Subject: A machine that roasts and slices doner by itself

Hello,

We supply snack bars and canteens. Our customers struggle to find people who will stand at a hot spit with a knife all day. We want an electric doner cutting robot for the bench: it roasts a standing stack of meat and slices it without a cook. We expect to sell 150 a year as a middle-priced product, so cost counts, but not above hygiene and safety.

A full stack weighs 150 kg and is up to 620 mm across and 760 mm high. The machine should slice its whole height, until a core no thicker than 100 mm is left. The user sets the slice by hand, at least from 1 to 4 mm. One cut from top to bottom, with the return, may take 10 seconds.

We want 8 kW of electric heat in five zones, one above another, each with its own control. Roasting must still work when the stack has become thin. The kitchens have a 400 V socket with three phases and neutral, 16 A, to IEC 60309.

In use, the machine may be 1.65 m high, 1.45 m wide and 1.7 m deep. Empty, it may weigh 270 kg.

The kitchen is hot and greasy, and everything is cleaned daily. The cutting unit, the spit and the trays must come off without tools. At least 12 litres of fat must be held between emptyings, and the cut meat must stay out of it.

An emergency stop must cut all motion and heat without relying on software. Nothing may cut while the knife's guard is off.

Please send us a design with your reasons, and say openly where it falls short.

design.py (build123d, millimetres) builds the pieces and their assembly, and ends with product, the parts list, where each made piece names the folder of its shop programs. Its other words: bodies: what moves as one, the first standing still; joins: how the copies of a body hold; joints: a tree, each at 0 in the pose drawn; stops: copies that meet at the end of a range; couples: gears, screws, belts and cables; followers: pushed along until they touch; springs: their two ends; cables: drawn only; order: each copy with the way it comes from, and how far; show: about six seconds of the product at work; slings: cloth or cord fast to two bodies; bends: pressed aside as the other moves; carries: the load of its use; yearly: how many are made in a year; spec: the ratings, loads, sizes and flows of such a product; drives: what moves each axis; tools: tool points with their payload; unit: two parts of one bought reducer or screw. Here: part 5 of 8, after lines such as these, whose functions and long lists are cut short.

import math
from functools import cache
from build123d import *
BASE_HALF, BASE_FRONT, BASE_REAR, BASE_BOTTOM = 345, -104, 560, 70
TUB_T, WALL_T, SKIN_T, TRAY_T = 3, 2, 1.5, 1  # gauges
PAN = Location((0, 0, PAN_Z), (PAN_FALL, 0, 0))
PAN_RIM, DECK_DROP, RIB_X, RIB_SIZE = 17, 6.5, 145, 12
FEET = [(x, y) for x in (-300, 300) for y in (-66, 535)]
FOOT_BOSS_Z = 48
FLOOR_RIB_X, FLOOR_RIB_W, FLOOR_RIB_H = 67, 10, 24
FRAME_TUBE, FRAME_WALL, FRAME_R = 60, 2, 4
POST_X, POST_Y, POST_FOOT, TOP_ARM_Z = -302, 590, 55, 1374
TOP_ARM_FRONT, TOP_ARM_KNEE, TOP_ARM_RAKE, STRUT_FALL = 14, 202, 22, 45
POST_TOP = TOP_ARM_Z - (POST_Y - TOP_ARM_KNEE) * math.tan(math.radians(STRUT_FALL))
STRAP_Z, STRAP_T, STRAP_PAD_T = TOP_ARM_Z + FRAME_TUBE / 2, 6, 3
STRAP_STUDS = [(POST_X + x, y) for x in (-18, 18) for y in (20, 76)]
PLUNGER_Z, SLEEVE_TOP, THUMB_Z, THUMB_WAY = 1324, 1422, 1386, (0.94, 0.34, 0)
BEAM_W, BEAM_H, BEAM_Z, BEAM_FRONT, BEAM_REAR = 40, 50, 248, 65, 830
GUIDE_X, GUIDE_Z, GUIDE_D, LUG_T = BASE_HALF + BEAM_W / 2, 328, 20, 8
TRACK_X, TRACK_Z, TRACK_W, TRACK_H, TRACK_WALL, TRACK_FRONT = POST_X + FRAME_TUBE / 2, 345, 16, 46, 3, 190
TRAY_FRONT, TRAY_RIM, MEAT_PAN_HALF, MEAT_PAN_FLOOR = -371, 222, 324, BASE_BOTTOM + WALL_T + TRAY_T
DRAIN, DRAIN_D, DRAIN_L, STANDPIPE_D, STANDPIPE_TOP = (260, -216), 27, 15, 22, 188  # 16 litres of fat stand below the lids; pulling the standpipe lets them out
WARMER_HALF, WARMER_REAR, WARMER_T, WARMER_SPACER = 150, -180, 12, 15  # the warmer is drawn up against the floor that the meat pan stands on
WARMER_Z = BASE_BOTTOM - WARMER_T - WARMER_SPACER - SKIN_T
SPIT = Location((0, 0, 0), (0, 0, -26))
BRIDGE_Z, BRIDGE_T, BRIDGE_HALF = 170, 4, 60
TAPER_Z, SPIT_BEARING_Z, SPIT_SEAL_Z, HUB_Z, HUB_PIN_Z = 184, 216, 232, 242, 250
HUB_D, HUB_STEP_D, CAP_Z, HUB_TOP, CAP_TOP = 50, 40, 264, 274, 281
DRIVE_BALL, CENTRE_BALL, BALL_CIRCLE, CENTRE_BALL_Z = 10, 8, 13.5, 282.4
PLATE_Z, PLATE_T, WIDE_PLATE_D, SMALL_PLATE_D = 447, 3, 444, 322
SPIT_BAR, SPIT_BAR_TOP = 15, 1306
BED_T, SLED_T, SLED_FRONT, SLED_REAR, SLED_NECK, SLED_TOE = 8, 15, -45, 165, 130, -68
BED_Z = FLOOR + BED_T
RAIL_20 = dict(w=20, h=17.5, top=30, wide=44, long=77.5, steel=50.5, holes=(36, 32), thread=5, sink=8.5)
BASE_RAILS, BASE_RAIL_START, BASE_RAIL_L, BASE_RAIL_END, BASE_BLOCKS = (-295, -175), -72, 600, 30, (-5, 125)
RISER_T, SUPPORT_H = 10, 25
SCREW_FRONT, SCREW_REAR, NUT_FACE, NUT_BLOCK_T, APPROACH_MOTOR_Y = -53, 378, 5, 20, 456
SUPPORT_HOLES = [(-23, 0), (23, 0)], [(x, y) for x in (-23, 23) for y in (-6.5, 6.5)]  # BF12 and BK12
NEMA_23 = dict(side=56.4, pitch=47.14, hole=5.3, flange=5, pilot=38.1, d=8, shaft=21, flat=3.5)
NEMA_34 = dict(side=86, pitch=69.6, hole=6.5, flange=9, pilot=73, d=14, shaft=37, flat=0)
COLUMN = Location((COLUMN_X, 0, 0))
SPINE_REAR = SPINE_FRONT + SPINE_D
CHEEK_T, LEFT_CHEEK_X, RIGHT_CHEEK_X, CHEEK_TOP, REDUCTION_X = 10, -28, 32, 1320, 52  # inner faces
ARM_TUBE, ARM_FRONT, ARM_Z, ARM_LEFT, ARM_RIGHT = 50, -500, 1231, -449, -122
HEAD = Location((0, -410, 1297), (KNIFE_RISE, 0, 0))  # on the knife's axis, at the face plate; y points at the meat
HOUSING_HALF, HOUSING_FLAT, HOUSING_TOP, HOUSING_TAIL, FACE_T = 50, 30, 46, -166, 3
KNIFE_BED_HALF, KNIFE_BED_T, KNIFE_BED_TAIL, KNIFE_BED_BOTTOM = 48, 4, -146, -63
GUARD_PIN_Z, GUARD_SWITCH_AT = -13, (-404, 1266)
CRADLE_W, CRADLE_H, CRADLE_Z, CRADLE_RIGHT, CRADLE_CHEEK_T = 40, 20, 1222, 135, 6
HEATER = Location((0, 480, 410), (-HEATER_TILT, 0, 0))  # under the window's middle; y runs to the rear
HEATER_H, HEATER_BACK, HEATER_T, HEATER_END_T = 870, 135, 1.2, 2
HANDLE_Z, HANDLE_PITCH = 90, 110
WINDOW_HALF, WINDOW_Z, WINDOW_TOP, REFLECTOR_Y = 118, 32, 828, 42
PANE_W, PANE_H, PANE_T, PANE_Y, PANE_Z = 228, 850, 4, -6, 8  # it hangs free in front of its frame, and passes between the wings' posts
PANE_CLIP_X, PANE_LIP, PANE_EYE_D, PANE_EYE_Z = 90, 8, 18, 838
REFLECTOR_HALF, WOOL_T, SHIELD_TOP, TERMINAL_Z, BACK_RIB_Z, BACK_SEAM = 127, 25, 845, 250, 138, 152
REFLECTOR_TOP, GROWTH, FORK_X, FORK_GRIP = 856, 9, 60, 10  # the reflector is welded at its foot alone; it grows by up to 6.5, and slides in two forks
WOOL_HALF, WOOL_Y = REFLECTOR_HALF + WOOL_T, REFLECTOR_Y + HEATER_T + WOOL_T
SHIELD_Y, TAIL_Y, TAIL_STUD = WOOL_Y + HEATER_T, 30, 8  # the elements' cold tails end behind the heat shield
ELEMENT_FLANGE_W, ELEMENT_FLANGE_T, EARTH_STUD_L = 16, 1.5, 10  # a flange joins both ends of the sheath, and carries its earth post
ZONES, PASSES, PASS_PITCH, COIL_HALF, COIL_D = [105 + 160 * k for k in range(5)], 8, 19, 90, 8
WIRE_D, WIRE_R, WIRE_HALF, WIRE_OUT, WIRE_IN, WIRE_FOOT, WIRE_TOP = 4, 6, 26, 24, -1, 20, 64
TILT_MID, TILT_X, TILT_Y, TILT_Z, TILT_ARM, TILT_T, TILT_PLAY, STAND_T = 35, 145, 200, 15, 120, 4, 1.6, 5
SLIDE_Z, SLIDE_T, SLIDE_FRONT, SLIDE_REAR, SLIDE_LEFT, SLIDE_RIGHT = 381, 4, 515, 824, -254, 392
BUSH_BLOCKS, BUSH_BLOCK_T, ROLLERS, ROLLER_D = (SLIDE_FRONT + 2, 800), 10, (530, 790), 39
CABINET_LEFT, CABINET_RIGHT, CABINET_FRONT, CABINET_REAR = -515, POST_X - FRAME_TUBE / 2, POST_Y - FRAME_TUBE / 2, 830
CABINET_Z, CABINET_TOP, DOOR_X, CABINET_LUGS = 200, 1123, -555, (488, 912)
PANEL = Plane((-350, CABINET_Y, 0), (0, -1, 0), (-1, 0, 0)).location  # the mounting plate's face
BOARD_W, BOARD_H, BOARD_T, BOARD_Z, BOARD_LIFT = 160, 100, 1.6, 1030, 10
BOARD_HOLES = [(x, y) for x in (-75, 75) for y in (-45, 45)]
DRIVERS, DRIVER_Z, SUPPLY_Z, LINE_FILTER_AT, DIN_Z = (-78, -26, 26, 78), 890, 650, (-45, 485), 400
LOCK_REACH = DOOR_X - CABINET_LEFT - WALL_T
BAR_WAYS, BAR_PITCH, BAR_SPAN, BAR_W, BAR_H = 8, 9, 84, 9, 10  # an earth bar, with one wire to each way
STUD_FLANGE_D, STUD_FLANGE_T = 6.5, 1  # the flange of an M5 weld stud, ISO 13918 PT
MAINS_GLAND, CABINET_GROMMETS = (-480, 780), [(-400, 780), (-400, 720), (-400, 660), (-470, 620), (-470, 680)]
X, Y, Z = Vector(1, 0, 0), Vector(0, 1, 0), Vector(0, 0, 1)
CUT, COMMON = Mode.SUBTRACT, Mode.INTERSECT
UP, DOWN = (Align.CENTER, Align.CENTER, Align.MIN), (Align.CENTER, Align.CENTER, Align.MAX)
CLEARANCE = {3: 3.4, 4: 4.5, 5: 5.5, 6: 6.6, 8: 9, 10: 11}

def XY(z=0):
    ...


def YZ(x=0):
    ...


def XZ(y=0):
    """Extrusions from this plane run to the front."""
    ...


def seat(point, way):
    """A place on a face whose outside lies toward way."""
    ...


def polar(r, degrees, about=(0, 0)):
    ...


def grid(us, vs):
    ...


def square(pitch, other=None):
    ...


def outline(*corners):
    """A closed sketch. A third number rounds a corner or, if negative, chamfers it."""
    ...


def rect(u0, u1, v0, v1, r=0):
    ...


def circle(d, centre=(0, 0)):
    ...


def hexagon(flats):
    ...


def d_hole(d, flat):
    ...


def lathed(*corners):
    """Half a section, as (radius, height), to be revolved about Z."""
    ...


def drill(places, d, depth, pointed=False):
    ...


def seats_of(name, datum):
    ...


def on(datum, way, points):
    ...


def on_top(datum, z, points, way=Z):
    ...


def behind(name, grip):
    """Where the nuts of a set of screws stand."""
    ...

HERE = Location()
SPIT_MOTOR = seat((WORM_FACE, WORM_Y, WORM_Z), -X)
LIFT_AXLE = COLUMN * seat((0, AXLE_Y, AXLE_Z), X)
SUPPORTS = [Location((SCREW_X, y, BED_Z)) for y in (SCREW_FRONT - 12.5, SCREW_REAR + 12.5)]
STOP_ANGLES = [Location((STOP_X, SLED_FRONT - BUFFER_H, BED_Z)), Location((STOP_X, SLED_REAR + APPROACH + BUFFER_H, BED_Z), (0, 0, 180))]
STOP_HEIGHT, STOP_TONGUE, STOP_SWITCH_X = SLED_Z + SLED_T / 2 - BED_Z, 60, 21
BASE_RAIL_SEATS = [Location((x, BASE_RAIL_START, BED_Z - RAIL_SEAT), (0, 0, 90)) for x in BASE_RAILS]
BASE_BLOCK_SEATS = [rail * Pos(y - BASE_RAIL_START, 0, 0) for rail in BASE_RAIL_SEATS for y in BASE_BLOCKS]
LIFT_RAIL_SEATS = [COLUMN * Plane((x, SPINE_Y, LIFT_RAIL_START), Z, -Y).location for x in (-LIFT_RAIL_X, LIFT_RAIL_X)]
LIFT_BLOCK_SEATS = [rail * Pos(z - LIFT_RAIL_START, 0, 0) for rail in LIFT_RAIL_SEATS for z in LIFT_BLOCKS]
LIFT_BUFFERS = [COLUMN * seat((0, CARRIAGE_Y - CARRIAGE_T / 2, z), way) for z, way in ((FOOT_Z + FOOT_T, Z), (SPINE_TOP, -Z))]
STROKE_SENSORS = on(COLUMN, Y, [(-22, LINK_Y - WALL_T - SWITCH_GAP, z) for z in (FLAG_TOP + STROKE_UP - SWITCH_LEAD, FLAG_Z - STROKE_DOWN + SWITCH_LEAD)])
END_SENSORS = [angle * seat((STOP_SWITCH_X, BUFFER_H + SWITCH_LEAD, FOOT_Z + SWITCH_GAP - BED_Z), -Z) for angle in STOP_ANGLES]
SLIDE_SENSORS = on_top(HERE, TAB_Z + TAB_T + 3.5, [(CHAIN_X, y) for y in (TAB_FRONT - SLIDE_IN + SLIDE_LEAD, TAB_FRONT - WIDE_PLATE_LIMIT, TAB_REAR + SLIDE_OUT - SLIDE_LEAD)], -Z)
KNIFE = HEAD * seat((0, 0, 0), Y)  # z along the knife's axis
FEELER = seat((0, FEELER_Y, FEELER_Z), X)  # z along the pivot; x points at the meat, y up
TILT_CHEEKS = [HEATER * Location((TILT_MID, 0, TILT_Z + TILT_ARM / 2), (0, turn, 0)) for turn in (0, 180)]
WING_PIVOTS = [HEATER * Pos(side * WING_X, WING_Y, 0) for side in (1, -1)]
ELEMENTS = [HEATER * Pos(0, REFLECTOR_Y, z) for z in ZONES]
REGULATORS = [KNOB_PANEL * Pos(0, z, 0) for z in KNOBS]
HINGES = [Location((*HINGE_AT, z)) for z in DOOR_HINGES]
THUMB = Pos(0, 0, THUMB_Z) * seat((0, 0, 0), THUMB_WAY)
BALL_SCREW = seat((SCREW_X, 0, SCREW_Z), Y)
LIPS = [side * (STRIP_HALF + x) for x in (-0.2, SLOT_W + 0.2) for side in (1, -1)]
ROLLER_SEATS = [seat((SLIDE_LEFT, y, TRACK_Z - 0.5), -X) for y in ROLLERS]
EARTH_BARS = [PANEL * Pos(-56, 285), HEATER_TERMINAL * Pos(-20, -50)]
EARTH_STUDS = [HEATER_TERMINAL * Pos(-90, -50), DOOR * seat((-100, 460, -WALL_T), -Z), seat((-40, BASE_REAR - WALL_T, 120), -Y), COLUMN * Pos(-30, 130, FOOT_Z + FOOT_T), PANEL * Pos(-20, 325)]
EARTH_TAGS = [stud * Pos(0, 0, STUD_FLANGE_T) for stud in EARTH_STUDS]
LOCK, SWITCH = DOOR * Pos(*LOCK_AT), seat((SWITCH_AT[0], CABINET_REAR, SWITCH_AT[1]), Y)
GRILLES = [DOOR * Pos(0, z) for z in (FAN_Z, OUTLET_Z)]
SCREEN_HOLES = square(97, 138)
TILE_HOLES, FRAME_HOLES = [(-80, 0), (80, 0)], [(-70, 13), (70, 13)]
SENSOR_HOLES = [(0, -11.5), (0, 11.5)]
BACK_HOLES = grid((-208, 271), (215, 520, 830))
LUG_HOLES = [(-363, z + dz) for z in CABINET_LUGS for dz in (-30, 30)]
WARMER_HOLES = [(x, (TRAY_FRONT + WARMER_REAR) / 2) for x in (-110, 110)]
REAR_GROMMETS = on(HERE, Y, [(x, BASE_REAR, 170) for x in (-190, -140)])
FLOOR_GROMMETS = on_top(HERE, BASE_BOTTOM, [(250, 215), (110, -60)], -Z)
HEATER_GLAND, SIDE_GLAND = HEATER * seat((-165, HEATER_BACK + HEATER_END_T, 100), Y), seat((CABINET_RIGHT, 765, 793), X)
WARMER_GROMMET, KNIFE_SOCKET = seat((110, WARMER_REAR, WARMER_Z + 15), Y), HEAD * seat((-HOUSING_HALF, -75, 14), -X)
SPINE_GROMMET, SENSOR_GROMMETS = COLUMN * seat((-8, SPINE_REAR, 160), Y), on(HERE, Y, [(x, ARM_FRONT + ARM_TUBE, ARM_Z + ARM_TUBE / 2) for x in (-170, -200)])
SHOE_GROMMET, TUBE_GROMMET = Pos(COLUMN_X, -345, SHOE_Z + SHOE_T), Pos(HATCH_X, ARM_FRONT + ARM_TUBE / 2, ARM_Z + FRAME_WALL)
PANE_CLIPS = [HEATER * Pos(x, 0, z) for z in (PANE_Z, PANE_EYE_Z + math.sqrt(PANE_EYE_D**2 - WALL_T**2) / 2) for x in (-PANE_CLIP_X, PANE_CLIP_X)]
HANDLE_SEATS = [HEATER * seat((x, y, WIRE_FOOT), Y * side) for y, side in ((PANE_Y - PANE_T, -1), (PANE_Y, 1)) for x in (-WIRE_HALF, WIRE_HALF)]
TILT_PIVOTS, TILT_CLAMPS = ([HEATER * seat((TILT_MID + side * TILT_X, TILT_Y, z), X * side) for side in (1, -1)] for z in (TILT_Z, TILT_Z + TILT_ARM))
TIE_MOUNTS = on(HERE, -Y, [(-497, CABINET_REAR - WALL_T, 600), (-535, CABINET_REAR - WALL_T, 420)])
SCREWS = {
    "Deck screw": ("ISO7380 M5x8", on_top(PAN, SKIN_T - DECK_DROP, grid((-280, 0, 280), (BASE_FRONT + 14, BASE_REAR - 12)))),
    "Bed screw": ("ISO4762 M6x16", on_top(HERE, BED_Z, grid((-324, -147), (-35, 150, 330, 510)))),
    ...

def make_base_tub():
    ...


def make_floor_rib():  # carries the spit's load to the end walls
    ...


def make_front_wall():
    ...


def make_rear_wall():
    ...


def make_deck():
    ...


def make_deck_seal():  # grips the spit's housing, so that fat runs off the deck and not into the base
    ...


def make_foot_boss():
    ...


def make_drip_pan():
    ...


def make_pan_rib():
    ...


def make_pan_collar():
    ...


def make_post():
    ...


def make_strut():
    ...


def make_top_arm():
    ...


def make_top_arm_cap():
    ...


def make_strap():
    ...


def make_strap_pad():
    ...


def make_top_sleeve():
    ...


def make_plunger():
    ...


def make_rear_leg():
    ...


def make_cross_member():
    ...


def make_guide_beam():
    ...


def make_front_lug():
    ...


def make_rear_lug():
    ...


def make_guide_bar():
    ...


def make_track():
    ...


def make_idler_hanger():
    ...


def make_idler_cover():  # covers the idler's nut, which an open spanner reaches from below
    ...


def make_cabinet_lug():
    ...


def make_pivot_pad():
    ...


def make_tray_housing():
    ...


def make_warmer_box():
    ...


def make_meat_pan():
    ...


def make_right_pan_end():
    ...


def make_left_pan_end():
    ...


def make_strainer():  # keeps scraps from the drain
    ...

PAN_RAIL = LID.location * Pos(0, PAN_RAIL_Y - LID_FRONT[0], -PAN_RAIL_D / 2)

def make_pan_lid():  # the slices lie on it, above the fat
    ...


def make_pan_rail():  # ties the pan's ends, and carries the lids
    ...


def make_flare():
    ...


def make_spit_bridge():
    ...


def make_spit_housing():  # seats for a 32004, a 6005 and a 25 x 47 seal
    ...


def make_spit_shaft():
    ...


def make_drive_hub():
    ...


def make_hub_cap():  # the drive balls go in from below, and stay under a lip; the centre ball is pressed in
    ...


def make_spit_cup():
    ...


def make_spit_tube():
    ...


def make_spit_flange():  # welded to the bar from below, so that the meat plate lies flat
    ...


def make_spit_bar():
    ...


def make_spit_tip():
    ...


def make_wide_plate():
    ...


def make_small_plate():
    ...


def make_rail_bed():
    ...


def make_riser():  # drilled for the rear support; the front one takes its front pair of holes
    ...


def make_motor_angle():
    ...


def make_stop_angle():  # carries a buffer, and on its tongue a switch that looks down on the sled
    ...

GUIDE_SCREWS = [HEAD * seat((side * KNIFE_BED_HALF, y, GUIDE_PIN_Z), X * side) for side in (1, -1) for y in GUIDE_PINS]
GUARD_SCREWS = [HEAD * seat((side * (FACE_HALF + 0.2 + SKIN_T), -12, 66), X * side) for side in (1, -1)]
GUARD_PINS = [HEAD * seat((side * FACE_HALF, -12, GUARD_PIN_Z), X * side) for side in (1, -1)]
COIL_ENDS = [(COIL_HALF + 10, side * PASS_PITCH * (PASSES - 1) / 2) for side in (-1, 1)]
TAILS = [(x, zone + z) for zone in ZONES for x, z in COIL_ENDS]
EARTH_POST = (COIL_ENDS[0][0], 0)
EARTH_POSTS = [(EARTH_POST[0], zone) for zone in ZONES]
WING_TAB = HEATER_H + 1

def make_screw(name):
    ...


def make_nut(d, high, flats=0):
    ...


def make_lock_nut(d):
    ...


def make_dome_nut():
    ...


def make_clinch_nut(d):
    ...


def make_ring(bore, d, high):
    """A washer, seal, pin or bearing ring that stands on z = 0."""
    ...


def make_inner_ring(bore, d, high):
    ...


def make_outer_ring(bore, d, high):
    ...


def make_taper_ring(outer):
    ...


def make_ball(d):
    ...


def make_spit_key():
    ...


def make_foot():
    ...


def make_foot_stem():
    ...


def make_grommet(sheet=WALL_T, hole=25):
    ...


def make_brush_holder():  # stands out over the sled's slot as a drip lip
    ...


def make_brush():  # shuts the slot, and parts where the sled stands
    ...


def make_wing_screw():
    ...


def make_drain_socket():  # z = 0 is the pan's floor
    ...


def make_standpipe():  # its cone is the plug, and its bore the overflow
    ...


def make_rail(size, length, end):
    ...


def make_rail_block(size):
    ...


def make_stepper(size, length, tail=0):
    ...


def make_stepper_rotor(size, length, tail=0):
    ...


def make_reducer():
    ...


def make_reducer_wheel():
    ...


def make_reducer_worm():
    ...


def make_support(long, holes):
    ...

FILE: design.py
# ---------------------------------------------------------------- bought electrical parts
@cache
def make_proximity_switch():
    with BuildPart() as switch:  # z = 0 is its sensing face
        revolve(lathed((0, 0), (4, 0, -0.4), (4, -24), (3, -24), (3, -28), (0, -28)), Axis.Z)
    return switch.part


def make_guard_switch():  # sees the guard's left flange; without the guard, or without the cutting unit, the stop relay drops
    with BuildPart() as switch:
        revolve(lathed((0, 0), (6, 0, -0.4), (6, -56), (4, -56), (4, -62), (0, -62)), Axis.Z)
    return switch.part


def make_knife_socket():
    with BuildPart() as socket:
        revolve(lathed((0, -8), (8, -8, -0.8), (8, 0), (6, 0), (6, 12, -0.5), (0, 12)), Axis.Z)
        extrude(hexagon(18), 3)
    return socket.part


def make_knife_plug():
    with BuildPart() as plug:
        revolve(lathed((6, 4), (8, 4, -0.5), (8, 32, 2), (0, 32), (0, 12), (6, 12)), Axis.Z)
        extrude(YZ() * circle(13, (0, 24)), 26)
    return plug.part


def make_mains_plug():  # IEC 60309, 16 A, 3 phases, neutral and earth
    with BuildPart() as plug:
        revolve(lathed((0, 0), (14, 0, 2), (16, 25), (32, 55, 10), (32, 90), (28, 90), (28, 127), (25.5, 127), (25.5, 91), (0, 91)), Axis.Z)
        with Locations((0, 0, 91)), PolarLocations(13.25, 5):
            Cylinder(2.5, 35, align=UP)
    return plug.part


def make_angle_sensor():
    with BuildPart() as sensor:
        revolve(lathed((0, -1.5), (5, -1.5), (5, 0), (16, 0), (16, -5), (8, -5), (8, -14, 1), (0, -14)), Axis.Z)
        drill(on_top(HERE, 0, SENSOR_HOLES), CLEARANCE[3], 5)
    return sensor.part


def element_flange(play=0):
    (x, z), half = COIL_ENDS[1], ELEMENT_FLANGE_W / 2 + play
    return XZ() * rect(x - half, x + half, -z - half, z + half, 3)


@cache
def make_element():
    r, y, turn = PASS_PITCH / 2, -12 - COIL_D / 2, 8
    rows, (end, _) = [(k - (PASSES - 1) / 2) * PASS_PITCH for k in range(PASSES)], COIL_ENDS[0]
    with BuildPart() as element:
        with BuildLine() as path:
            for k, z in enumerate(rows):
                Line((-COIL_HALF, y, z), (end - turn if k in (0, PASSES - 1) else COIL_HALF, y, z))
                if k < PASSES - 1:
                    side = 1 if k % 2 else -1
                    ThreePointArc((side * COIL_HALF, y, z), (side * (COIL_HALF + r), y, z + r), (side * COIL_HALF, y, z + 2 * r))
            for z in (rows[0], rows[-1]):
                ThreePointArc((end - turn, y, z), (*polar(turn, -45, (end - turn, y + turn)), z), (end, y + turn, z))
                Line((end, y + turn, z), (end, TAIL_Y, z))
        with BuildSketch(Plane((end, TAIL_Y, rows[0]), z_dir=Y)):
            Circle(COIL_D / 2)
        sweep(path=Wire(path.edges()))
        extrude([XZ(TAIL_Y) * circle(4, tail) for tail in COIL_ENDS], -TAIL_STUD)
        extrude(element_flange(), ELEMENT_FLANGE_T)
        extrude(XZ() * circle(COIL_D, EARTH_POST), -TAIL_Y)
        extrude(XZ(TAIL_Y) * circle(5, EARTH_POST), -EARTH_STUD_L)
    return element.part


@cache
def make_tile():
    with BuildPart() as tile:
        extrude(XZ() * rect(-122, 122, -78.5, 78.5, 3), 12)
        extrude([XZ(-12) * rect(-14, 14, z - 4.5, z + 4.5, 2) for z in (-3 * PASS_PITCH, 3 * PASS_PITCH)], COIL_D)  # the element's clips
        extrude([XZ() * rect(x - 12, x + 4.1, z - 4.1, z + 4.1, 4) for x, z in COIL_ENDS], 12, mode=CUT)
        extrude(element_flange(0.5), ELEMENT_FLANGE_T, mode=CUT)
        for (x, z), slip in zip(TILE_HOLES, (1.5, 0)):  # the far hole is a slot, since the reflector grows more than the tile
            for y, r, deep in ((0, CLEARANCE[4] / 2, 12), (-8, 4.5, 4)):
                extrude(XZ(y) * (rect(x - r - slip, x + r + slip, z - r, z + r, r) if slip else circle(2 * r, (x, z))), deep, mode=CUT)
    return tile.part


def make_slab(w, h, t, r=0):
    """A pane, mat or pad that stands on z = 0."""
    with BuildPart() as slab:
        extrude(rect(-w / 2, w / 2, -h / 2, h / 2, r), t)
    return slab.part


def make_insulation():  # wraps the reflector's back and sides
    back = REFLECTOR_Y + HEATER_T
    half = [(WOOL_HALF, WOOL_Y, HEATER_T), (WOOL_HALF, 12), (REFLECTOR_HALF, 12), (REFLECTOR_HALF, back)]
    with BuildPart() as blanket:
        extrude(XY(HEATER_END_T) * outline(*half, *[(-c[0], *c[1:]) for c in half[::-1]]), SHIELD_TOP - HEATER_END_T)
        drill([seat((x, WOOL_Y, z), Y) for x, z in TAILS + EARTH_POSTS], COIL_D + 1, WOOL_T)
        drill([seat((x, back, zone + z), -Y) for zone in ZONES for x, z in TILE_HOLES], 9, 4)
        drill([HEATER.inverse() * nut for name in ("Terminal screw", "Heater bar screw") for nut in SCREWS[name][1]], 9, 15)
    return blanket.part


def make_pane():
    with BuildPart() as pane:
        extrude(XZ(PANE_Y) * rect(-PANE_W / 2, PANE_W / 2, PANE_Z, PANE_Z + PANE_H, 4), PANE_T)
        drill([seat((x, PANE_Y, PANE_EYE_Z), Y) for x in (-PANE_CLIP_X, PANE_CLIP_X)], PANE_EYE_D, PANE_T)
        drill([seat((x, PANE_Y, WIRE_FOOT), Y) for x in (-WIRE_HALF, WIRE_HALF)], 5, PANE_T)
    return pane.part


@cache
def make_terminal_cap():  # z = 0 is the end of the element's tail
    with BuildPart() as cap:
        revolve(lathed((2, 0), (4.2, 0), (4.2, -2), (9, -2), (9, 16, 3), (0, 16), (0, 10), (2, 10)), Axis.Z)
    return cap.part


@cache
def make_regulator():
    with BuildPart() as regulator:
        extrude(XY(-HEATER_T) * rect(-21, 21, -23, 23, 3), -26)
        drill([HERE], 6.05, 16)
        drill([Pos(0, y, 0) for y in (-14, 14)], 4, 8)
    return regulator.part


@cache
def make_heat_knob():
    with BuildPart() as knob:
        revolve(lathed((0, 3), (22, 3), (22, 0.6), (29, 0.6), (29, 4), (24, 9, 2), (7, 9), (7, 16), (0, 16)), Axis.Z)
        extrude(YZ() * outline((-24, 8), (24, 8), (21, 27, 3), (-21, 27, 3)), 7.5, both=True)
        extrude(d_hole(5.96, 1.6), 14, mode=CUT)
    return knob.part


def make_pull_handle():
    half = [(HANDLE_PITCH / 2 + 9, 0), (HANDLE_PITCH / 2 + 8, 12), (HANDLE_PITCH / 2 - 6, 42, 8)], [(HANDLE_PITCH / 2 - 17, 28, 6), (HANDLE_PITCH / 2 - 8, 8), (HANDLE_PITCH / 2 - 8, 0)]
    flip = [[(-c[0], *c[1:]) for c in line[::-1]] for line in half]
    with BuildPart() as handle:
        extrude(YZ() * outline(*half[0], *flip[0], *flip[1], *half[1]), 11, both=True)
        drill(on_top(HERE, 0, grid((0,), (-HANDLE_PITCH / 2, HANDLE_PITCH / 2)), -Z), 6, 11)
    return handle.part


def make_pilot_lamp():
    with BuildPart() as lamp:
        revolve(lathed((0, 2), (6.5, 2, 1), (6.5, 0), (5, 0), (5, -HEATER_T), (5.4, -HEATER_T), (4.5, -6), (4.5, -22), (0, -22)), Axis.Z)
    return lamp.part


BLOCK_WAYS = range(-22, 23, 11)  # two bridged for the neutral, then L1, L2 and L3


def make_heater_terminal():
    with BuildPart() as block:
        extrude(rect(-42, 42, -12, 12, 2), 10)
        extrude(rect(-28, 28, -12, 12), 20)
        drill(on_top(HERE, 10, grid((-35, 35), (0,))), CLEARANCE[4], 10)
        drill(on_top(HERE, 20, grid(BLOCK_WAYS, (-6, 6))), 5, 4)
    return block.part


BAR_HOLES = [(k - (BAR_WAYS - 1) / 2) * BAR_PITCH for k in range(BAR_WAYS)]


@cache
def make_earth_bar():  # each way has a clamp screw of its own
    with BuildPart() as bar:
        extrude(rect(-BAR_SPAN / 2 - 5, BAR_SPAN / 2 + 5, -BAR_W / 2, BAR_W / 2), BAR_H)
        extrude([XY(BAR_H) * circle(6, (x, 0)) for x in BAR_HOLES], 4)
        drill(on(HERE, Y, [(x, BAR_W / 2, BAR_H / 2) for x in BAR_HOLES]), 5, BAR_W)
        drill(on_top(HERE, BAR_H, grid((-BAR_SPAN / 2, BAR_SPAN / 2), (0,))), CLEARANCE[4], BAR_H)
    return bar.part


@cache
def make_earth_stud():
    with BuildPart() as stud:
        revolve(lathed((0, 0), (STUD_FLANGE_D / 2, 0), (STUD_FLANGE_D / 2, STUD_FLANGE_T), (2.5, STUD_FLANGE_T), (2.5, EARTH_STUD_L), (0, EARTH_STUD_L)), Axis.Z)
    return stud.part


def make_warmer():
    with BuildPart() as plate:
        extrude(rect(-125, 125, -70, 70, 10), -WARMER_T)
        drill([Pos(x, 0) for x, _ in WARMER_HOLES], CLEARANCE[5], WARMER_T)
    return plate.part


def make_panel_unit(w, h, deep, fins=0):
    """A driver, supply or filter with a foot at each end and a row of terminals."""
    with BuildPart() as unit:
        extrude(rect(-w / 2, w / 2, -h / 2 - 13, h / 2 + 13, 2), 2)
        extrude(rect(-w / 2, w / 2, -h / 2, h / 2), deep)
        extrude(XY(deep) * rect(-w / 2 + 3, -w / 2 + 14, -0.4 * h, 0.4 * h), 9)
        if fins:
            extrude([XY(z) * rect(w / 2 - 8, w / 2, -h / 2, h / 2) for z in range(8, deep - 6, 8)], 4, mode=CUT)
        drill(on_top(HERE, 2, grid((0,), (-h / 2 - 7, h / 2 + 7))), CLEARANCE[4], 2)
    return unit.part


TOP_HAT = [(-17.5, 7.5), (-12.5, 7.5), (-12.5, 1), (12.5, 1), (12.5, 7.5), (17.5, 7.5), (17.5, 6.5), (13.5, 6.5), (13.5, 0), (-13.5, 0), (-13.5, 6.5), (-17.5, 6.5)]  # IEC 60715, 35 x 7.5


def make_top_hat():
    with BuildPart() as rail:
        extrude(YZ() * outline(*TOP_HAT), 104, both=True)
        drill(on_top(HERE, 1, grid((-90, 90), (0,))), CLEARANCE[4], 1)
    return rail.part


def make_rail_unit(w, h, deep):
    """A breaker, contactor, relay or row of terminals that clips on the top hat rail."""
    half = [(17.5, 7.5), (17.5, 6.5), (16.7, 6.5), (17.5, 4), (h / 2, 4), (h / 2, deep - 18), (22, deep - 18), (22, deep)]
    with BuildPart() as unit:
        extrude(YZ() * outline(*half, *[(-y, z) for y, z in half[::-1]]), w / 2, both=True)
        poles = max(round(w / 15), 1)
        drill(on_top(HERE, deep - 18, grid([(k + 0.5) * w / poles - w / 2 for k in range(poles)], (8 - h / 2, h / 2 - 8))), 6, 5)
    return unit.part


def make_fan():
    with BuildPart() as fan:
        extrude(rect(-60, 60, -60, 60, 5), -25)
        Hole(57)
        extrude([XY(-22) * rect(-58, 58, -2, 2), XY(-22) * rect(-2, 2, -58, 58)], -3)
        with Locations((0, 0, -3)):
            Cylinder(20, 22, align=DOWN)
        for k in range(7):
            extrude(Rot(0, 0, k * 360 / 7) * (YZ(15) * outline((-12, -19), (-10, -19), (12, -4), (10, -4))), 39)
        drill(on_top(HERE, 0, square(105)), 4, 14)
    return fan.part


def make_fan_filter():
    with BuildPart() as grille:
        extrude(rect(-62, 62, -62, 62, 5), 4)
        extrude(XY(4) * rect(-47, 47, -56, 56, 5), 7)
        extrude([rect(-42, 42, y - 3, y + 3) for y in range(-45, 46, 10)], 11, mode=CUT)
        drill(on_top(HERE, 4, square(105)), CLEARANCE[4], 4)
    return grille.part


def make_panel_bush(head, high, reach, bore=0):
    """The front of a 22 mm panel fitting: its bezel and its threaded barrel."""
    with BuildPart() as bush:
        revolve(lathed((0, -reach), (11, -reach), (11, 0), (head / 2, 0), (head / 2, high, 1), (0, high)), Axis.Z)
        if bore:
            Hole(bore / 2)
    return bush.part


def make_contact_block(w, deep):
    with BuildPart() as block:
        extrude(rect(-w / 2, w / 2, -20, 20, 2), -deep)
        drill([HERE], 22, 14)
    return block.part


def make_mushroom():
    with BuildPart() as button:
        revolve(lathed((0, 8), (13, 8), (13, 17), (20, 20), (20, 30, 4), (0, 31)), Axis.Z)
    return button.part


def make_stop_bezel():  # with its backing plate
    with BuildPart() as bezel:
        add(make_panel_bush(30, 8, 15))
        extrude(rect(-23, 23, -25, 27, 1), 0.8)
    return bezel.part


def make_reset_button():
    with BuildPart() as button:
        revolve(lathed((0, -28), (7, -28), (7, -12), (8, -12), (8, 0), (9, 0), (9, 2, -1), (6, 2), (6, 3.5, 0.5), (0, 3.5)), Axis.Z)
    return button.part


def make_switch_grip():
    with BuildPart() as grip:
        extrude(XY(8) * rect(-5, 5, -20, 20, 3), 16)
    return grip.part


def make_lock_plug():
    with BuildPart() as plug:
        revolve(lathed((0, 6), (7, 6), (7, 4), (5, 4), (5, -16), (8, -16), (8, LOCK_REACH), (0, LOCK_REACH)), Axis.Z)
        extrude(XY(LOCK_REACH) * rect(-4, 4, -4, 4), -2.8)
        extrude(XY(6) * rect(-1, 1, -7, 7), -1.5, mode=CUT)
        drill(seats_of("Lock screw", LOCK), 5, 12)
    return plug.part


def make_lock_tongue():  # its ramps draw the door onto the seal
    with BuildPart() as tongue:
        extrude(XY(LOCK_REACH) * rect(-9, 35, -9, 9, 3), -3)
        extrude([YZ(14) * outline((side * 3, LOCK_REACH), (side * 9, LOCK_REACH), (side * 9, LOCK_REACH - 2)) for side in (-1, 1)], 21, mode=CUT)
        extrude(XY(LOCK_REACH) * rect(-4.05, 4.05, -4.05, 4.05), -3, mode=CUT)
    return tongue.part


@cache
def make_hinge_leaf(side):
    with BuildPart() as leaf:
        extrude(XY(-22) * rect(side * 5.5, side * 23, -5, -1), 44)
        for z0, z1 in [(-22, -8), (8, 22)] if side > 0 else [(-7.8, 7.8)]:
            extrude(XY(z0) * circle(10), z1 - z0)
            extrude(XY(z0) * rect(0, side * 6, -4.5, -1), z1 - z0)
        if side > 0:
            Cylinder(2.5, 44)
        else:
            Hole(2.55)
        drill([seat((side * 14, -1, z), Y) for z in (-13, 13)], CLEARANCE[5], 4)
    return leaf.part


def make_touch_panel():
    with BuildPart() as panel:
        extrude(rect(-54, 54, -75, 75, 3), 6)
        extrude(rect(-42, 42, -63, 63, 1), -36)
        extrude(XY(6) * rect(-35, 35, -52, 52), -1.5, mode=CUT)
        drill(on_top(HERE, 0, SCREEN_HOLES, -Z), 3, 5.2)
    return panel.part


# ---------------------------------------------------------------- the assembly
# The places of pieces that come more than once.
PLACES = {
    "Floor rib": [Pos(x, 0, 0) for x in (-FLOOR_RIB_X, FLOOR_RIB_X)],
    "Floor nut": behind("Bed screw", BED_T + TUB_T) + behind("Bridge screw", BRIDGE_T + TUB_T),
    "Deck nut": behind("Deck screw", SKIN_T + WALL_T),
    "Foot boss": [Pos(x, y, FOOT_BOSS_Z) for x, y in FEET],
    "Foot": [Pos(x, y) for x, y in FEET],
    "Foot stem": [Pos(x, y) for x, y in FEET],
    "Foot nut": [Pos(x, y, FOOT_BOSS_Z - 10.8) for x, y in FEET],
    "Pan rib": [PAN * Pos(x, -92, TRAY_T + RIB_SIZE / 2) for x in (-RIB_X, RIB_X)],
    "Strap stud": [Pos(x, y, STRAP_Z) for x, y in STRAP_STUDS],
    "Strap nut": [Pos(x, y, STRAP_Z + STRAP_T + STRAP_PAD_T) for x, y in STRAP_STUDS],
    "Idler hanger": [HERE, Pos(BEAM_W - 3, 0, 0)],
    "Cabinet lug": [Pos(0, 0, z - CABINET_LUGS[0]) for z in CABINET_LUGS],
    "Floor grommet": FLOOR_GROMMETS,
    "Grommet": REAR_GROMMETS + on_top(HERE, CABINET_Z, CABINET_GROMMETS, -Z),
    "Warmer stud": on_top(HERE, BASE_BOTTOM, WARMER_HOLES, -Z),
    "Warmer spacer": on_top(HERE, BASE_BOTTOM - WARMER_T, WARMER_HOLES, -Z),
    "Warmer nut": on_top(HERE, WARMER_Z, WARMER_HOLES, -Z),

    "Pan lid": [HERE, Pos(-MEAT_PAN_HALF, 0, 0)],
    "Drive ball": [SPIT * Pos(x, 0, HUB_TOP + DRIVE_BALL / 2) for x in (-BALL_CIRCLE, BALL_CIRCLE)],
    "Riser": [SUPPORTS[0] * Pos(0, -SUPPORT_HOLES[1][0][1]), SUPPORTS[1]],
    "Stop angle": STOP_ANGLES,
    "Approach motor nut": behind("Approach motor screw", NEMA_23["flange"] + 3),
    "Base rail": BASE_RAIL_SEATS,
    "Base block": BASE_BLOCK_SEATS,
    "Buffer": [angle * seat((-15, 0, STOP_HEIGHT), Y) for angle in STOP_ANGLES],
    "End switch": END_SENSORS + SLIDE_SENSORS,
    "Switch nut": [switch * Pos(0, 0, switch.position.Z - BED_Z - STOP_TONGUE) for switch in END_SENSORS] + [switch * Pos(0, 0, switch.position.Z - BEAM_Z) for switch in SLIDE_SENSORS],
    "Idler ear": [COLUMN * Pos(x, 0, 0) for x in (-22, 19)],
    "Slot lip": [COLUMN * Pos(x, 0, 0) for x in LIPS],
    "Filter nut": behind("Filter screw", SKIN_T + WALL_T),
    "Skin nut": behind("Skin screw", SKIN_T + WALL_T),
    "Lift motor nut": behind("Lift motor screw", NEMA_34["flange"] + CHEEK_T),
    "Lift idler nut": behind("Lift idler screw", 44),
    "Track stop nut": behind("Track stop screw", TRACK_WALL),
    "Chain idler nut": behind("Chain idler screw", BEAM_W),
    "Screw lock nut": [BALL_SCREW * Pos(0, 0, SCREW_REAR + 25)],
    "Guard switch nut": [seat((ARM_RIGHT, *GUARD_SWITCH_AT), -X)],
    "Lift rail": LIFT_RAIL_SEATS,
    "Lift block": LIFT_BLOCK_SEATS,
    "Lift buffer": LIFT_BUFFERS,
    "Axle bearing inner": [LIFT_AXLE * Pos(0, 0, z) for z in (LEFT_CHEEK_X - 8, RIGHT_CHEEK_X)],
    "Axle bearing outer": [LIFT_AXLE * Pos(0, 0, z) for z in (LEFT_CHEEK_X - 8, RIGHT_CHEEK_X)],
    "Chain arm nut": behind("Moving end screw", 3 + WALL_T),
    "Strip nut": behind("Cap edge screw", WALL_T + SKIN_T),
    "Drag flange nut": behind("Drag flange screw", 3 + WALL_T),
    "Drag foot nut": behind("Drag foot screw", 3 + SKIN_T),
    "Hatch nut": behind("Hatch screw", 2 * WALL_T),
    "Arm cap nut": behind("Arm cap screw", FRAME_WALL + WALL_T),
    "Shoe grommet": [SHOE_GROMMET],
    "Tube grommet": [TUBE_GROMMET],
    "Sensor grommet": SENSOR_GROMMETS,
    "Home switch": STROKE_SENSORS,
    "Home switch nut": [switch * Pos(0, 0, SPINE_REAR - switch.position.Y) for switch in STROKE_SENSORS],
    "Shield nut": behind("Shield screw", SKIN_T + CRADLE_W),
    "Feeler bearing inner": [FEELER * Pos(0, 0, ARM_RIGHT - z) for z in (5, 10)],
    "Feeler bearing outer": [FEELER * Pos(0, 0, ARM_RIGHT - z) for z in (5, 10)],
    "Bed side": [HEAD, HEAD * Pos(KNIFE_BED_T - 2 * KNIFE_BED_HALF, 0, 0)],
    "Guide screw": GUIDE_SCREWS,
    "Guard screw": GUARD_SCREWS,
    "Guard pin": GUARD_PINS,
    "Guard nut": [screw * seat((0, 0, -SKIN_T - 0.2 - FACE_T), -Z) for screw in GUARD_SCREWS],
    "Knife bearing inner": [KNIFE * Pos(0, 0, z) for z in (-18, -26)],
    "Knife bearing outer": [KNIFE * Pos(0, 0, z) for z in (-18, -26)],
    "Bush block": [Pos(0, y - BUSH_BLOCKS[0], 0) for y in BUSH_BLOCKS],
    "Bush": [seat((GUIDE_X, BUSH_BLOCKS[0], GUIDE_Z), -Y), seat((GUIDE_X, BUSH_BLOCKS[1] + BUSH_BLOCK_T, GUIDE_Z), Y)],
    "Roller": ROLLER_SEATS,
    "Roller axle": ROLLER_SEATS,
    "Roller nut": [roller * seat((0, 0, -SLIDE_T), -Z) for roller in ROLLER_SEATS],
    "Tilt stand": [Pos(TILT_MID + x, 0, 0) for x in (TILT_X + TILT_PLAY, -TILT_X - TILT_PLAY - STAND_T)],
    "Handle washer": HANDLE_SEATS,
    "Handle nut": [place * Pos(0, 0, 0.8) for place in HANDLE_SEATS],
    "Tilt washer": TILT_CLAMPS,
    "Tile nut": behind("Tile screw", 8 + HEATER_T),
    "Terminal cap": on(HEATER, Y, [(x, REFLECTOR_Y + TAIL_Y, z) for x, z in TAILS]),
    "Tilt cheek": TILT_CHEEKS,
    "Tilt nut": [place * seat((0, 0, -TILT_T), -Z) for place in TILT_PIVOTS + TILT_CLAMPS],
    "Tilt pivot": TILT_PIVOTS,
    "Star knob": [place * Pos(0, 0, TILT_PLAY + STAND_T) for place in TILT_CLAMPS],
    "Pane clip": PANE_CLIPS,
    "Frame nut": on_top(HEATER, HEATER_END_T + WALL_T, FRAME_HOLES) + on_top(HEATER, HEATER_H - HEATER_END_T - WALL_T - 0.3, FRAME_HOLES, -Z),
    "Element": ELEMENTS,
    "Tile": ELEMENTS,
    "Regulator": REGULATORS,
    "Regulator spindle": [knob * Pos(0, 0, -15) for knob in REGULATORS],
    "Heat knob": REGULATORS,
    "Back nut": on(HEATER, -Y, [(x, HEATER_BACK - HEATER_T, z) for x, z in BACK_HOLES]),
    "Terminal nut": behind("Terminal screw", 10 + HEATER_T),
    "Heater bar nut": behind("Heater bar screw", BAR_H + HEATER_T),
    "Element tag": on(HEATER, Y, [(x, REFLECTOR_Y + TAIL_Y, z) for x, z in EARTH_POSTS]),
    "Element nut": on(HEATER, Y, [(x, REFLECTOR_Y + TAIL_Y + 1, z) for x, z in EARTH_POSTS]),
    "Reflector fork": [HEATER * Pos(x, 0, 0) for x in (-FORK_X, FORK_X)],
    "Earth bar": EARTH_BARS,
    "Ear doubler": WING_PIVOTS,
    "Wing post": WING_PIVOTS,
    "Wing washer": [pivot * Pos(0, 0, HEATER_H) for pivot in WING_PIVOTS],
    "Wing spring": [pivot * Pos(0, 0, WING_TAB + HEATER_T) for pivot in WING_PIVOTS],
    "Wing pivot": [pivot * Pos(0, 0, HEATER_H) for pivot in WING_PIVOTS],
    "Wing pivot nut": [pivot * seat((0, 0, HEATER_H - HEATER_END_T), -Z) for pivot in WING_PIVOTS],
    "Cabinet nut": on(HERE, Y, [(x, CABINET_FRONT + WALL_T, z) for x, z in LUG_HOLES]),
    "Standoff": on_top(PANEL * Pos(0, BOARD_Z, 0), -WALL_T, BOARD_HOLES),
    "Plate nut": behind("Driver screw", 2 + WALL_T) + behind("Supply screw", 2 + WALL_T) + behind("Line filter screw", 2 + WALL_T) + behind("Top hat screw", 1 + WALL_T)
                 + behind("Brake unit screw", 2 + WALL_T) + behind("Cabinet bar screw", BAR_H + WALL_T),
    "Hinge nut": behind("Hinge screw", 4 + WALL_T),
    "Stepper driver": [PANEL * Pos(x, DRIVER_Z, 0) for x in DRIVERS[:3]],
    "Gland": [seat((*MAINS_GLAND, CABINET_Z), -Z), SIDE_GLAND],
    "Gland nut": [Pos(*MAINS_GLAND, CABINET_Z + WALL_T), SIDE_GLAND * seat((0, 0, -WALL_T), -Z)],
    "Fan filter": GRILLES,
    "Outlet nut": behind("Outlet screw", 4 + WALL_T),
    "Cabinet front nut": behind("Cabinet front screw", WALL_T),
    "Fixed leaf": HINGES,
    "Door leaf": HINGES,
    "Door nut": behind("Door hinge screw", 4 + WALL_T),
    "Earth stud": EARTH_STUDS,
    "Stud tag": EARTH_TAGS,
    "Stud nut": [tag * Pos(0, 0, 1) for tag in EARTH_TAGS],
    "Tie mount": TIE_MOUNTS,
    "Box nut": behind("Box screw", SKIN_T + WALL_T),
    **{name: places for name, (_, places) in SCREWS.items()},
}
# Sets that take the same standard part as another: one part number serves them all, and the copies are numbered on.
SHARED = {
    "Skin nut": ("Strip nut", "Chain arm nut", "Drag flange nut", "Drag foot nut", "Hatch nut", "Arm cap nut", "Frame nut", "Tile nut", "Terminal nut", "Heater bar nut",
                 "Plate nut", "Outlet nut", "Cabinet front nut", "Box nut"),
    "Deck nut": ("Filter nut", "Guard nut", "Back nut", "Hinge nut", "Door nut"),
    "Floor nut": ("Cabinet nut",),
    "Lift motor nut": ("Lift idler nut", "Track stop nut", "Chain idler nut"),
    "Approach motor nut": ("Shield nut",),
    "Screw lock nut": ("Guard switch nut",),
    "Handle nut": ("Wing pivot nut",),
    "Stud nut": ("Warmer nut", "Element nut"),
    "Stud tag": ("Element tag",),
    "Switch nut": ("Home switch nut",),
    "End switch": ("Home switch",),
    "Buffer": ("Lift buffer",),
    "Grommet": ("Tube grommet",),
    "Floor grommet": ("Shoe grommet",),
    "Skin screw": ("Brush screw", "Tub side screw", "Flange screw", "Cabinet front screw", "Box screw", "Hatch screw", "Arm cap screw"),
    "Chain tab screw": ("Chain arm screw", "Moving end screw", "Drag flange screw", "Drag foot screw", "Cap edge screw"),
    "Column back screw": ("Strip screw", "Fixed end screw", "Outlet screw"),
    "Driver screw": ("Supply screw", "Line filter screw", "Top hat screw", "Brake unit screw"),
    "Terminal screw": ("Heater bar screw", "Cabinet bar screw"),
    "Deck screw": ("Filter screw",),
    "Hinge screw": ("Door hinge screw",),
    "Frame screw": ("Regulator screw",),
    "Axle set screw": ("Pinion set screw",),
}
PART_OF = {name: part for part, names in SHARED.items() for name in names}


def every(part):
    return [place for name in (part, *SHARED[part]) for place in PLACES[name]]


if __name__ == "__main__":
    assembly = Compound(children=[
        make_base_tub(),  # Base tub-1
        make_front_wall(),  # Front wall-1
        make_rear_wall(),  # Rear wall-1
        *[place * make_floor_rib() for place in PLACES["Floor rib"]],  # Floor rib
        *[place * make_clinch_nut(6) for place in every("Floor nut")],  # Floor nut
        PAN * make_deck(),  # Deck-1
        PAN * make_deck_seal(),  # Deck seal-1
        *[place * make_screw("Deck screw") for place in every("Deck screw")],  # Deck screw
        *[place * make_clinch_nut(5) for place in every("Deck nut")],  # Deck nut
        *[place * make_foot_boss() for place in PLACES["Foot boss"]],  # Foot boss
        *[place * make_foot() for place in PLACES["Foot"]],  # Foot
        *[place * make_foot_stem() for place in PLACES["Foot stem"]],  # Foot stem
        *[place * make_nut(12, 10.8) for place in PLACES["Foot nut"]],  # Foot nut
        PAN * make_drip_pan(),  # Drip pan-1
        *[place * make_pan_rib() for place in PLACES["Pan rib"]],  # Pan rib
        PAN * Pos(0, 0, TRAY_T) * make_pan_collar(),  # Pan collar-1
        Location((POST_X, POST_Y, POST_TOP), (-90, 0, 0)) * make_post(),  # Post-1
        Location((POST_X, TOP_ARM_KNEE, TOP_ARM_Z), (-STRUT_FALL, 0, 0)) * make_strut(),  # Strut-1
        Pos(POST_X, TOP_ARM_FRONT, TOP_ARM_Z) * make_top_arm(),  # Top arm-1
        seat((POST_X, TOP_ARM_FRONT, TOP_ARM_Z), (0, *polar(-1, TOP_ARM_RAKE))) * make_top_arm_cap(),  # Top arm cap-1
        *[place * make_ring(0, 8, 18) for place in PLACES["Strap stud"]],  # Strap stud
        make_strap(),  # Strap-1
        Pos(0, 0, STRAP_Z + STRAP_T) * make_strap_pad(),  # Strap pad-1
        *[place * make_dome_nut() for place in PLACES["Strap nut"]],  # Strap nut
        Pos(0, 0, STRAP_Z) * make_top_sleeve(),  # Top sleeve-1
        Pos(0, 0, PLUNGER_Z) * make_plunger(),  # Plunger-1
        Pos(0, 0, PLUNGER_Z) * make_ring(10.1, 12, 15),  # Plunger bush-1
        THUMB * Pos(0, 0, 9) * make_wing_screw(),  # Wing screw-1
        Location((328, BASE_REAR + 40, POST_FOOT), (90, 0, 0)) * make_rear_leg(),  # Rear leg-1
        Location((TRACK_X, POST_Y, BEAM_Z + FRAME_TUBE / 2), (0, 0, -90)) * make_cross_member(),  # Cross member-1
        make_guide_beam(),  # Guide beam-1
        make_front_lug(),  # Front lug-1
        make_rear_lug(),  # Rear lug-1
        make_guide_bar(),  # Guide bar-1
        make_track(),  # Track-1
        make_pivot_pad(),  # Pivot pad-1
        *[place * make_idler_hanger() for place in PLACES["Idler hanger"]],  # Idler hanger
        make_idler_cover(),  # Idler cover-1
        *[place * make_cabinet_lug() for place in PLACES["Cabinet lug"]],  # Cabinet lug
        *[place * make_screw("Guide bar screw") for place in PLACES["Guide bar screw"]],  # Guide bar screw
        *[place * make_screw("Track stop screw") for place in PLACES["Track stop screw"]],  # Track stop screw
        *[place * make_grommet(TUB_T) for place in every("Floor grommet")],  # Floor grommet
        *[place * make_grommet() for place in every("Grommet")],  # Grommet
        make_tray_housing(),  # Tray housing-1
        make_warmer_box(),  # Warmer box-1
        make_meat_pan(),  # Meat pan-1
        make_right_pan_end(),  # Right pan end-1
        make_left_pan_end(),  # Left pan end-1
        make_strainer(),  # Strainer-1
        PAN_RAIL * make_pan_rail(),  # Pan rail-1
        Pos(*DRAIN, MEAT_PAN_FLOOR) * make_drain_socket(),  # Drain socket-1
        Pos(*DRAIN, MEAT_PAN_FLOOR) * make_standpipe(),  # Standpipe-1
        make_flare(),  # Flare-1
        *[place * make_pan_lid() for place in PLACES["Pan lid"]],  # Pan lid
        Pos(0, WARMER_HOLES[0][1], BASE_BOTTOM) * make_warmer(),  # Warmer-1
        *[place * make_ring(0, 5, 35) for place in PLACES["Warmer stud"]],  # Warmer stud
        *[place * make_ring(5.3, 10, WARMER_SPACER) for place in PLACES["Warmer spacer"]],  # Warmer spacer
        WARMER_GROMMET * make_grommet(SKIN_T, 11),  # Warmer grommet-1
        make_spit_bridge(),  # Spit bridge-1
        make_spit_housing(),  # Spit housing-1
        *[place * make_screw("Bridge screw") for place in PLACES["Bridge screw"]],  # Bridge screw
        *[place * make_screw("Reducer screw") for place in PLACES["Reducer screw"]],  # Reducer screw
        *[place * make_screw("Spit motor screw") for place in PLACES["Spit motor screw"]],  # Spit motor screw
        make_reducer(),  # Reducer-1
        SPIT * make_reducer_wheel(),  # Reducer wheel-1
        SPIT_MOTOR * make_reducer_worm(),  # Reducer worm-1
        SPIT_MOTOR * make_stepper(NEMA_23, 112),  # Spit motor-1
        SPIT_MOTOR * make_stepper_rotor(NEMA_23, 112),  # Spit rotor-1
        Pos(0, 0, TAPER_Z) * make_taper_ring(True),  # Taper cup-1
        Pos(0, 0, TAPER_Z) * make_taper_ring(False),  # Taper cone-1
        Pos(0, 0, SPIT_BEARING_Z) * make_inner_ring(25, 47, 12),  # Spit bearing inner-1
        Pos(0, 0, SPIT_BEARING_Z) * make_outer_ring(25, 47, 12),  # Spit bearing outer-1
        Pos(0, 0, SPIT_SEAL_Z) * make_ring(25, 47, 7),  # Spit seal-1
        SPIT * make_drive_hub(),  # Drive hub-1
        SPIT * make_hub_cap(),  # Hub cap-1
        SPIT * make_spit_shaft(),  # Spit shaft-1
        SPIT * make_spit_cup(),  # Spit cup-1
        SPIT * make_spit_tube(),  # Spit tube-1
        SPIT * make_spit_flange(),  # Spit flange-1
        SPIT * make_spit_bar(),  # Spit bar-1
        SPIT * make_spit_key(),  # Spit key-1
        SPIT * seat((-HUB_D / 2, 0, HUB_PIN_Z), X) * make_ring(3.6, 6, HUB_D),  # Hub pin-1
        *[place * make_screw("Cap set screw") for place in PLACES["Cap set screw"]],  # Cap set screw
        *[place * make_ball(DRIVE_BALL) for place in PLACES["Drive ball"]],  # Drive ball
        Pos(0, 0, CENTRE_BALL_Z) * make_ball(CENTRE_BALL),  # Centre ball-1
        Pos(0, 0, SPIT_BAR_TOP) * make_spit_tip(),  # Spit tip-1
        SPIT * Location((0, 0, PLATE_Z), (0, 0, 180)) * make_wide_plate(),  # Wide plate-1
        SPIT * Pos(0, 0, PLATE_Z + PLATE_T) * make_small_plate(),  # Small plate-1
        make_rail_bed(),  # Rail bed-1
        *[place * make_riser() for place in PLACES["Riser"]],  # Riser
        make_brush_holder(),  # Brush holder-1
        make_brush(),  # Brush-1
        make_motor_angle(),  # Motor angle-1
        *[place * make_stop_angle() for place in PLACES["Stop angle"]],  # Stop angle
        *[place * make_screw("Bed screw") for place in PLACES["Bed screw"]],  # Bed screw
        *[place * make_screw("Base rail screw") for place in PLACES["Base rail screw"]],  # Base rail screw
        *[place * make_screw("Support screw") for place in PLACES["Support screw"]],  # Support screw
        *[place * make_screw("Motor angle screw") for place in PLACES["Motor angle screw"]],  # Motor angle screw
        *[place * make_screw("Approach motor screw") for place in PLACES["Approach motor screw"]],  # Approach motor screw
        *[place * make_screw("Stop angle screw") for place in PLACES["Stop angle screw"]],  # Stop angle screw
        *[place * make_lock_nut(5) for place in every("Approach motor nut")],  # Approach motor nut
        *[place * make_rail(RAIL_20, BASE_RAIL_L, BASE_RAIL_END) for place in PLACES["Base rail"]],  # Base rail
        *[place * make_rail_block(RAIL_20) for place in PLACES["Base block"]],  # Base block
        SUPPORTS[0] * Pos(0, 0, RISER_T) * make_support(20, SUPPORT_HOLES[0]),  # Front support-1
        SUPPORTS[0] * seat((0, -10, RISER_T + SUPPORT_H), Y) * make_ring(9.99, 18, 20),  # Front support ring-1
        SUPPORTS[1] * Pos(0, 0, RISER_T) * make_support(25, SUPPORT_HOLES[1]),  # Rear support-1
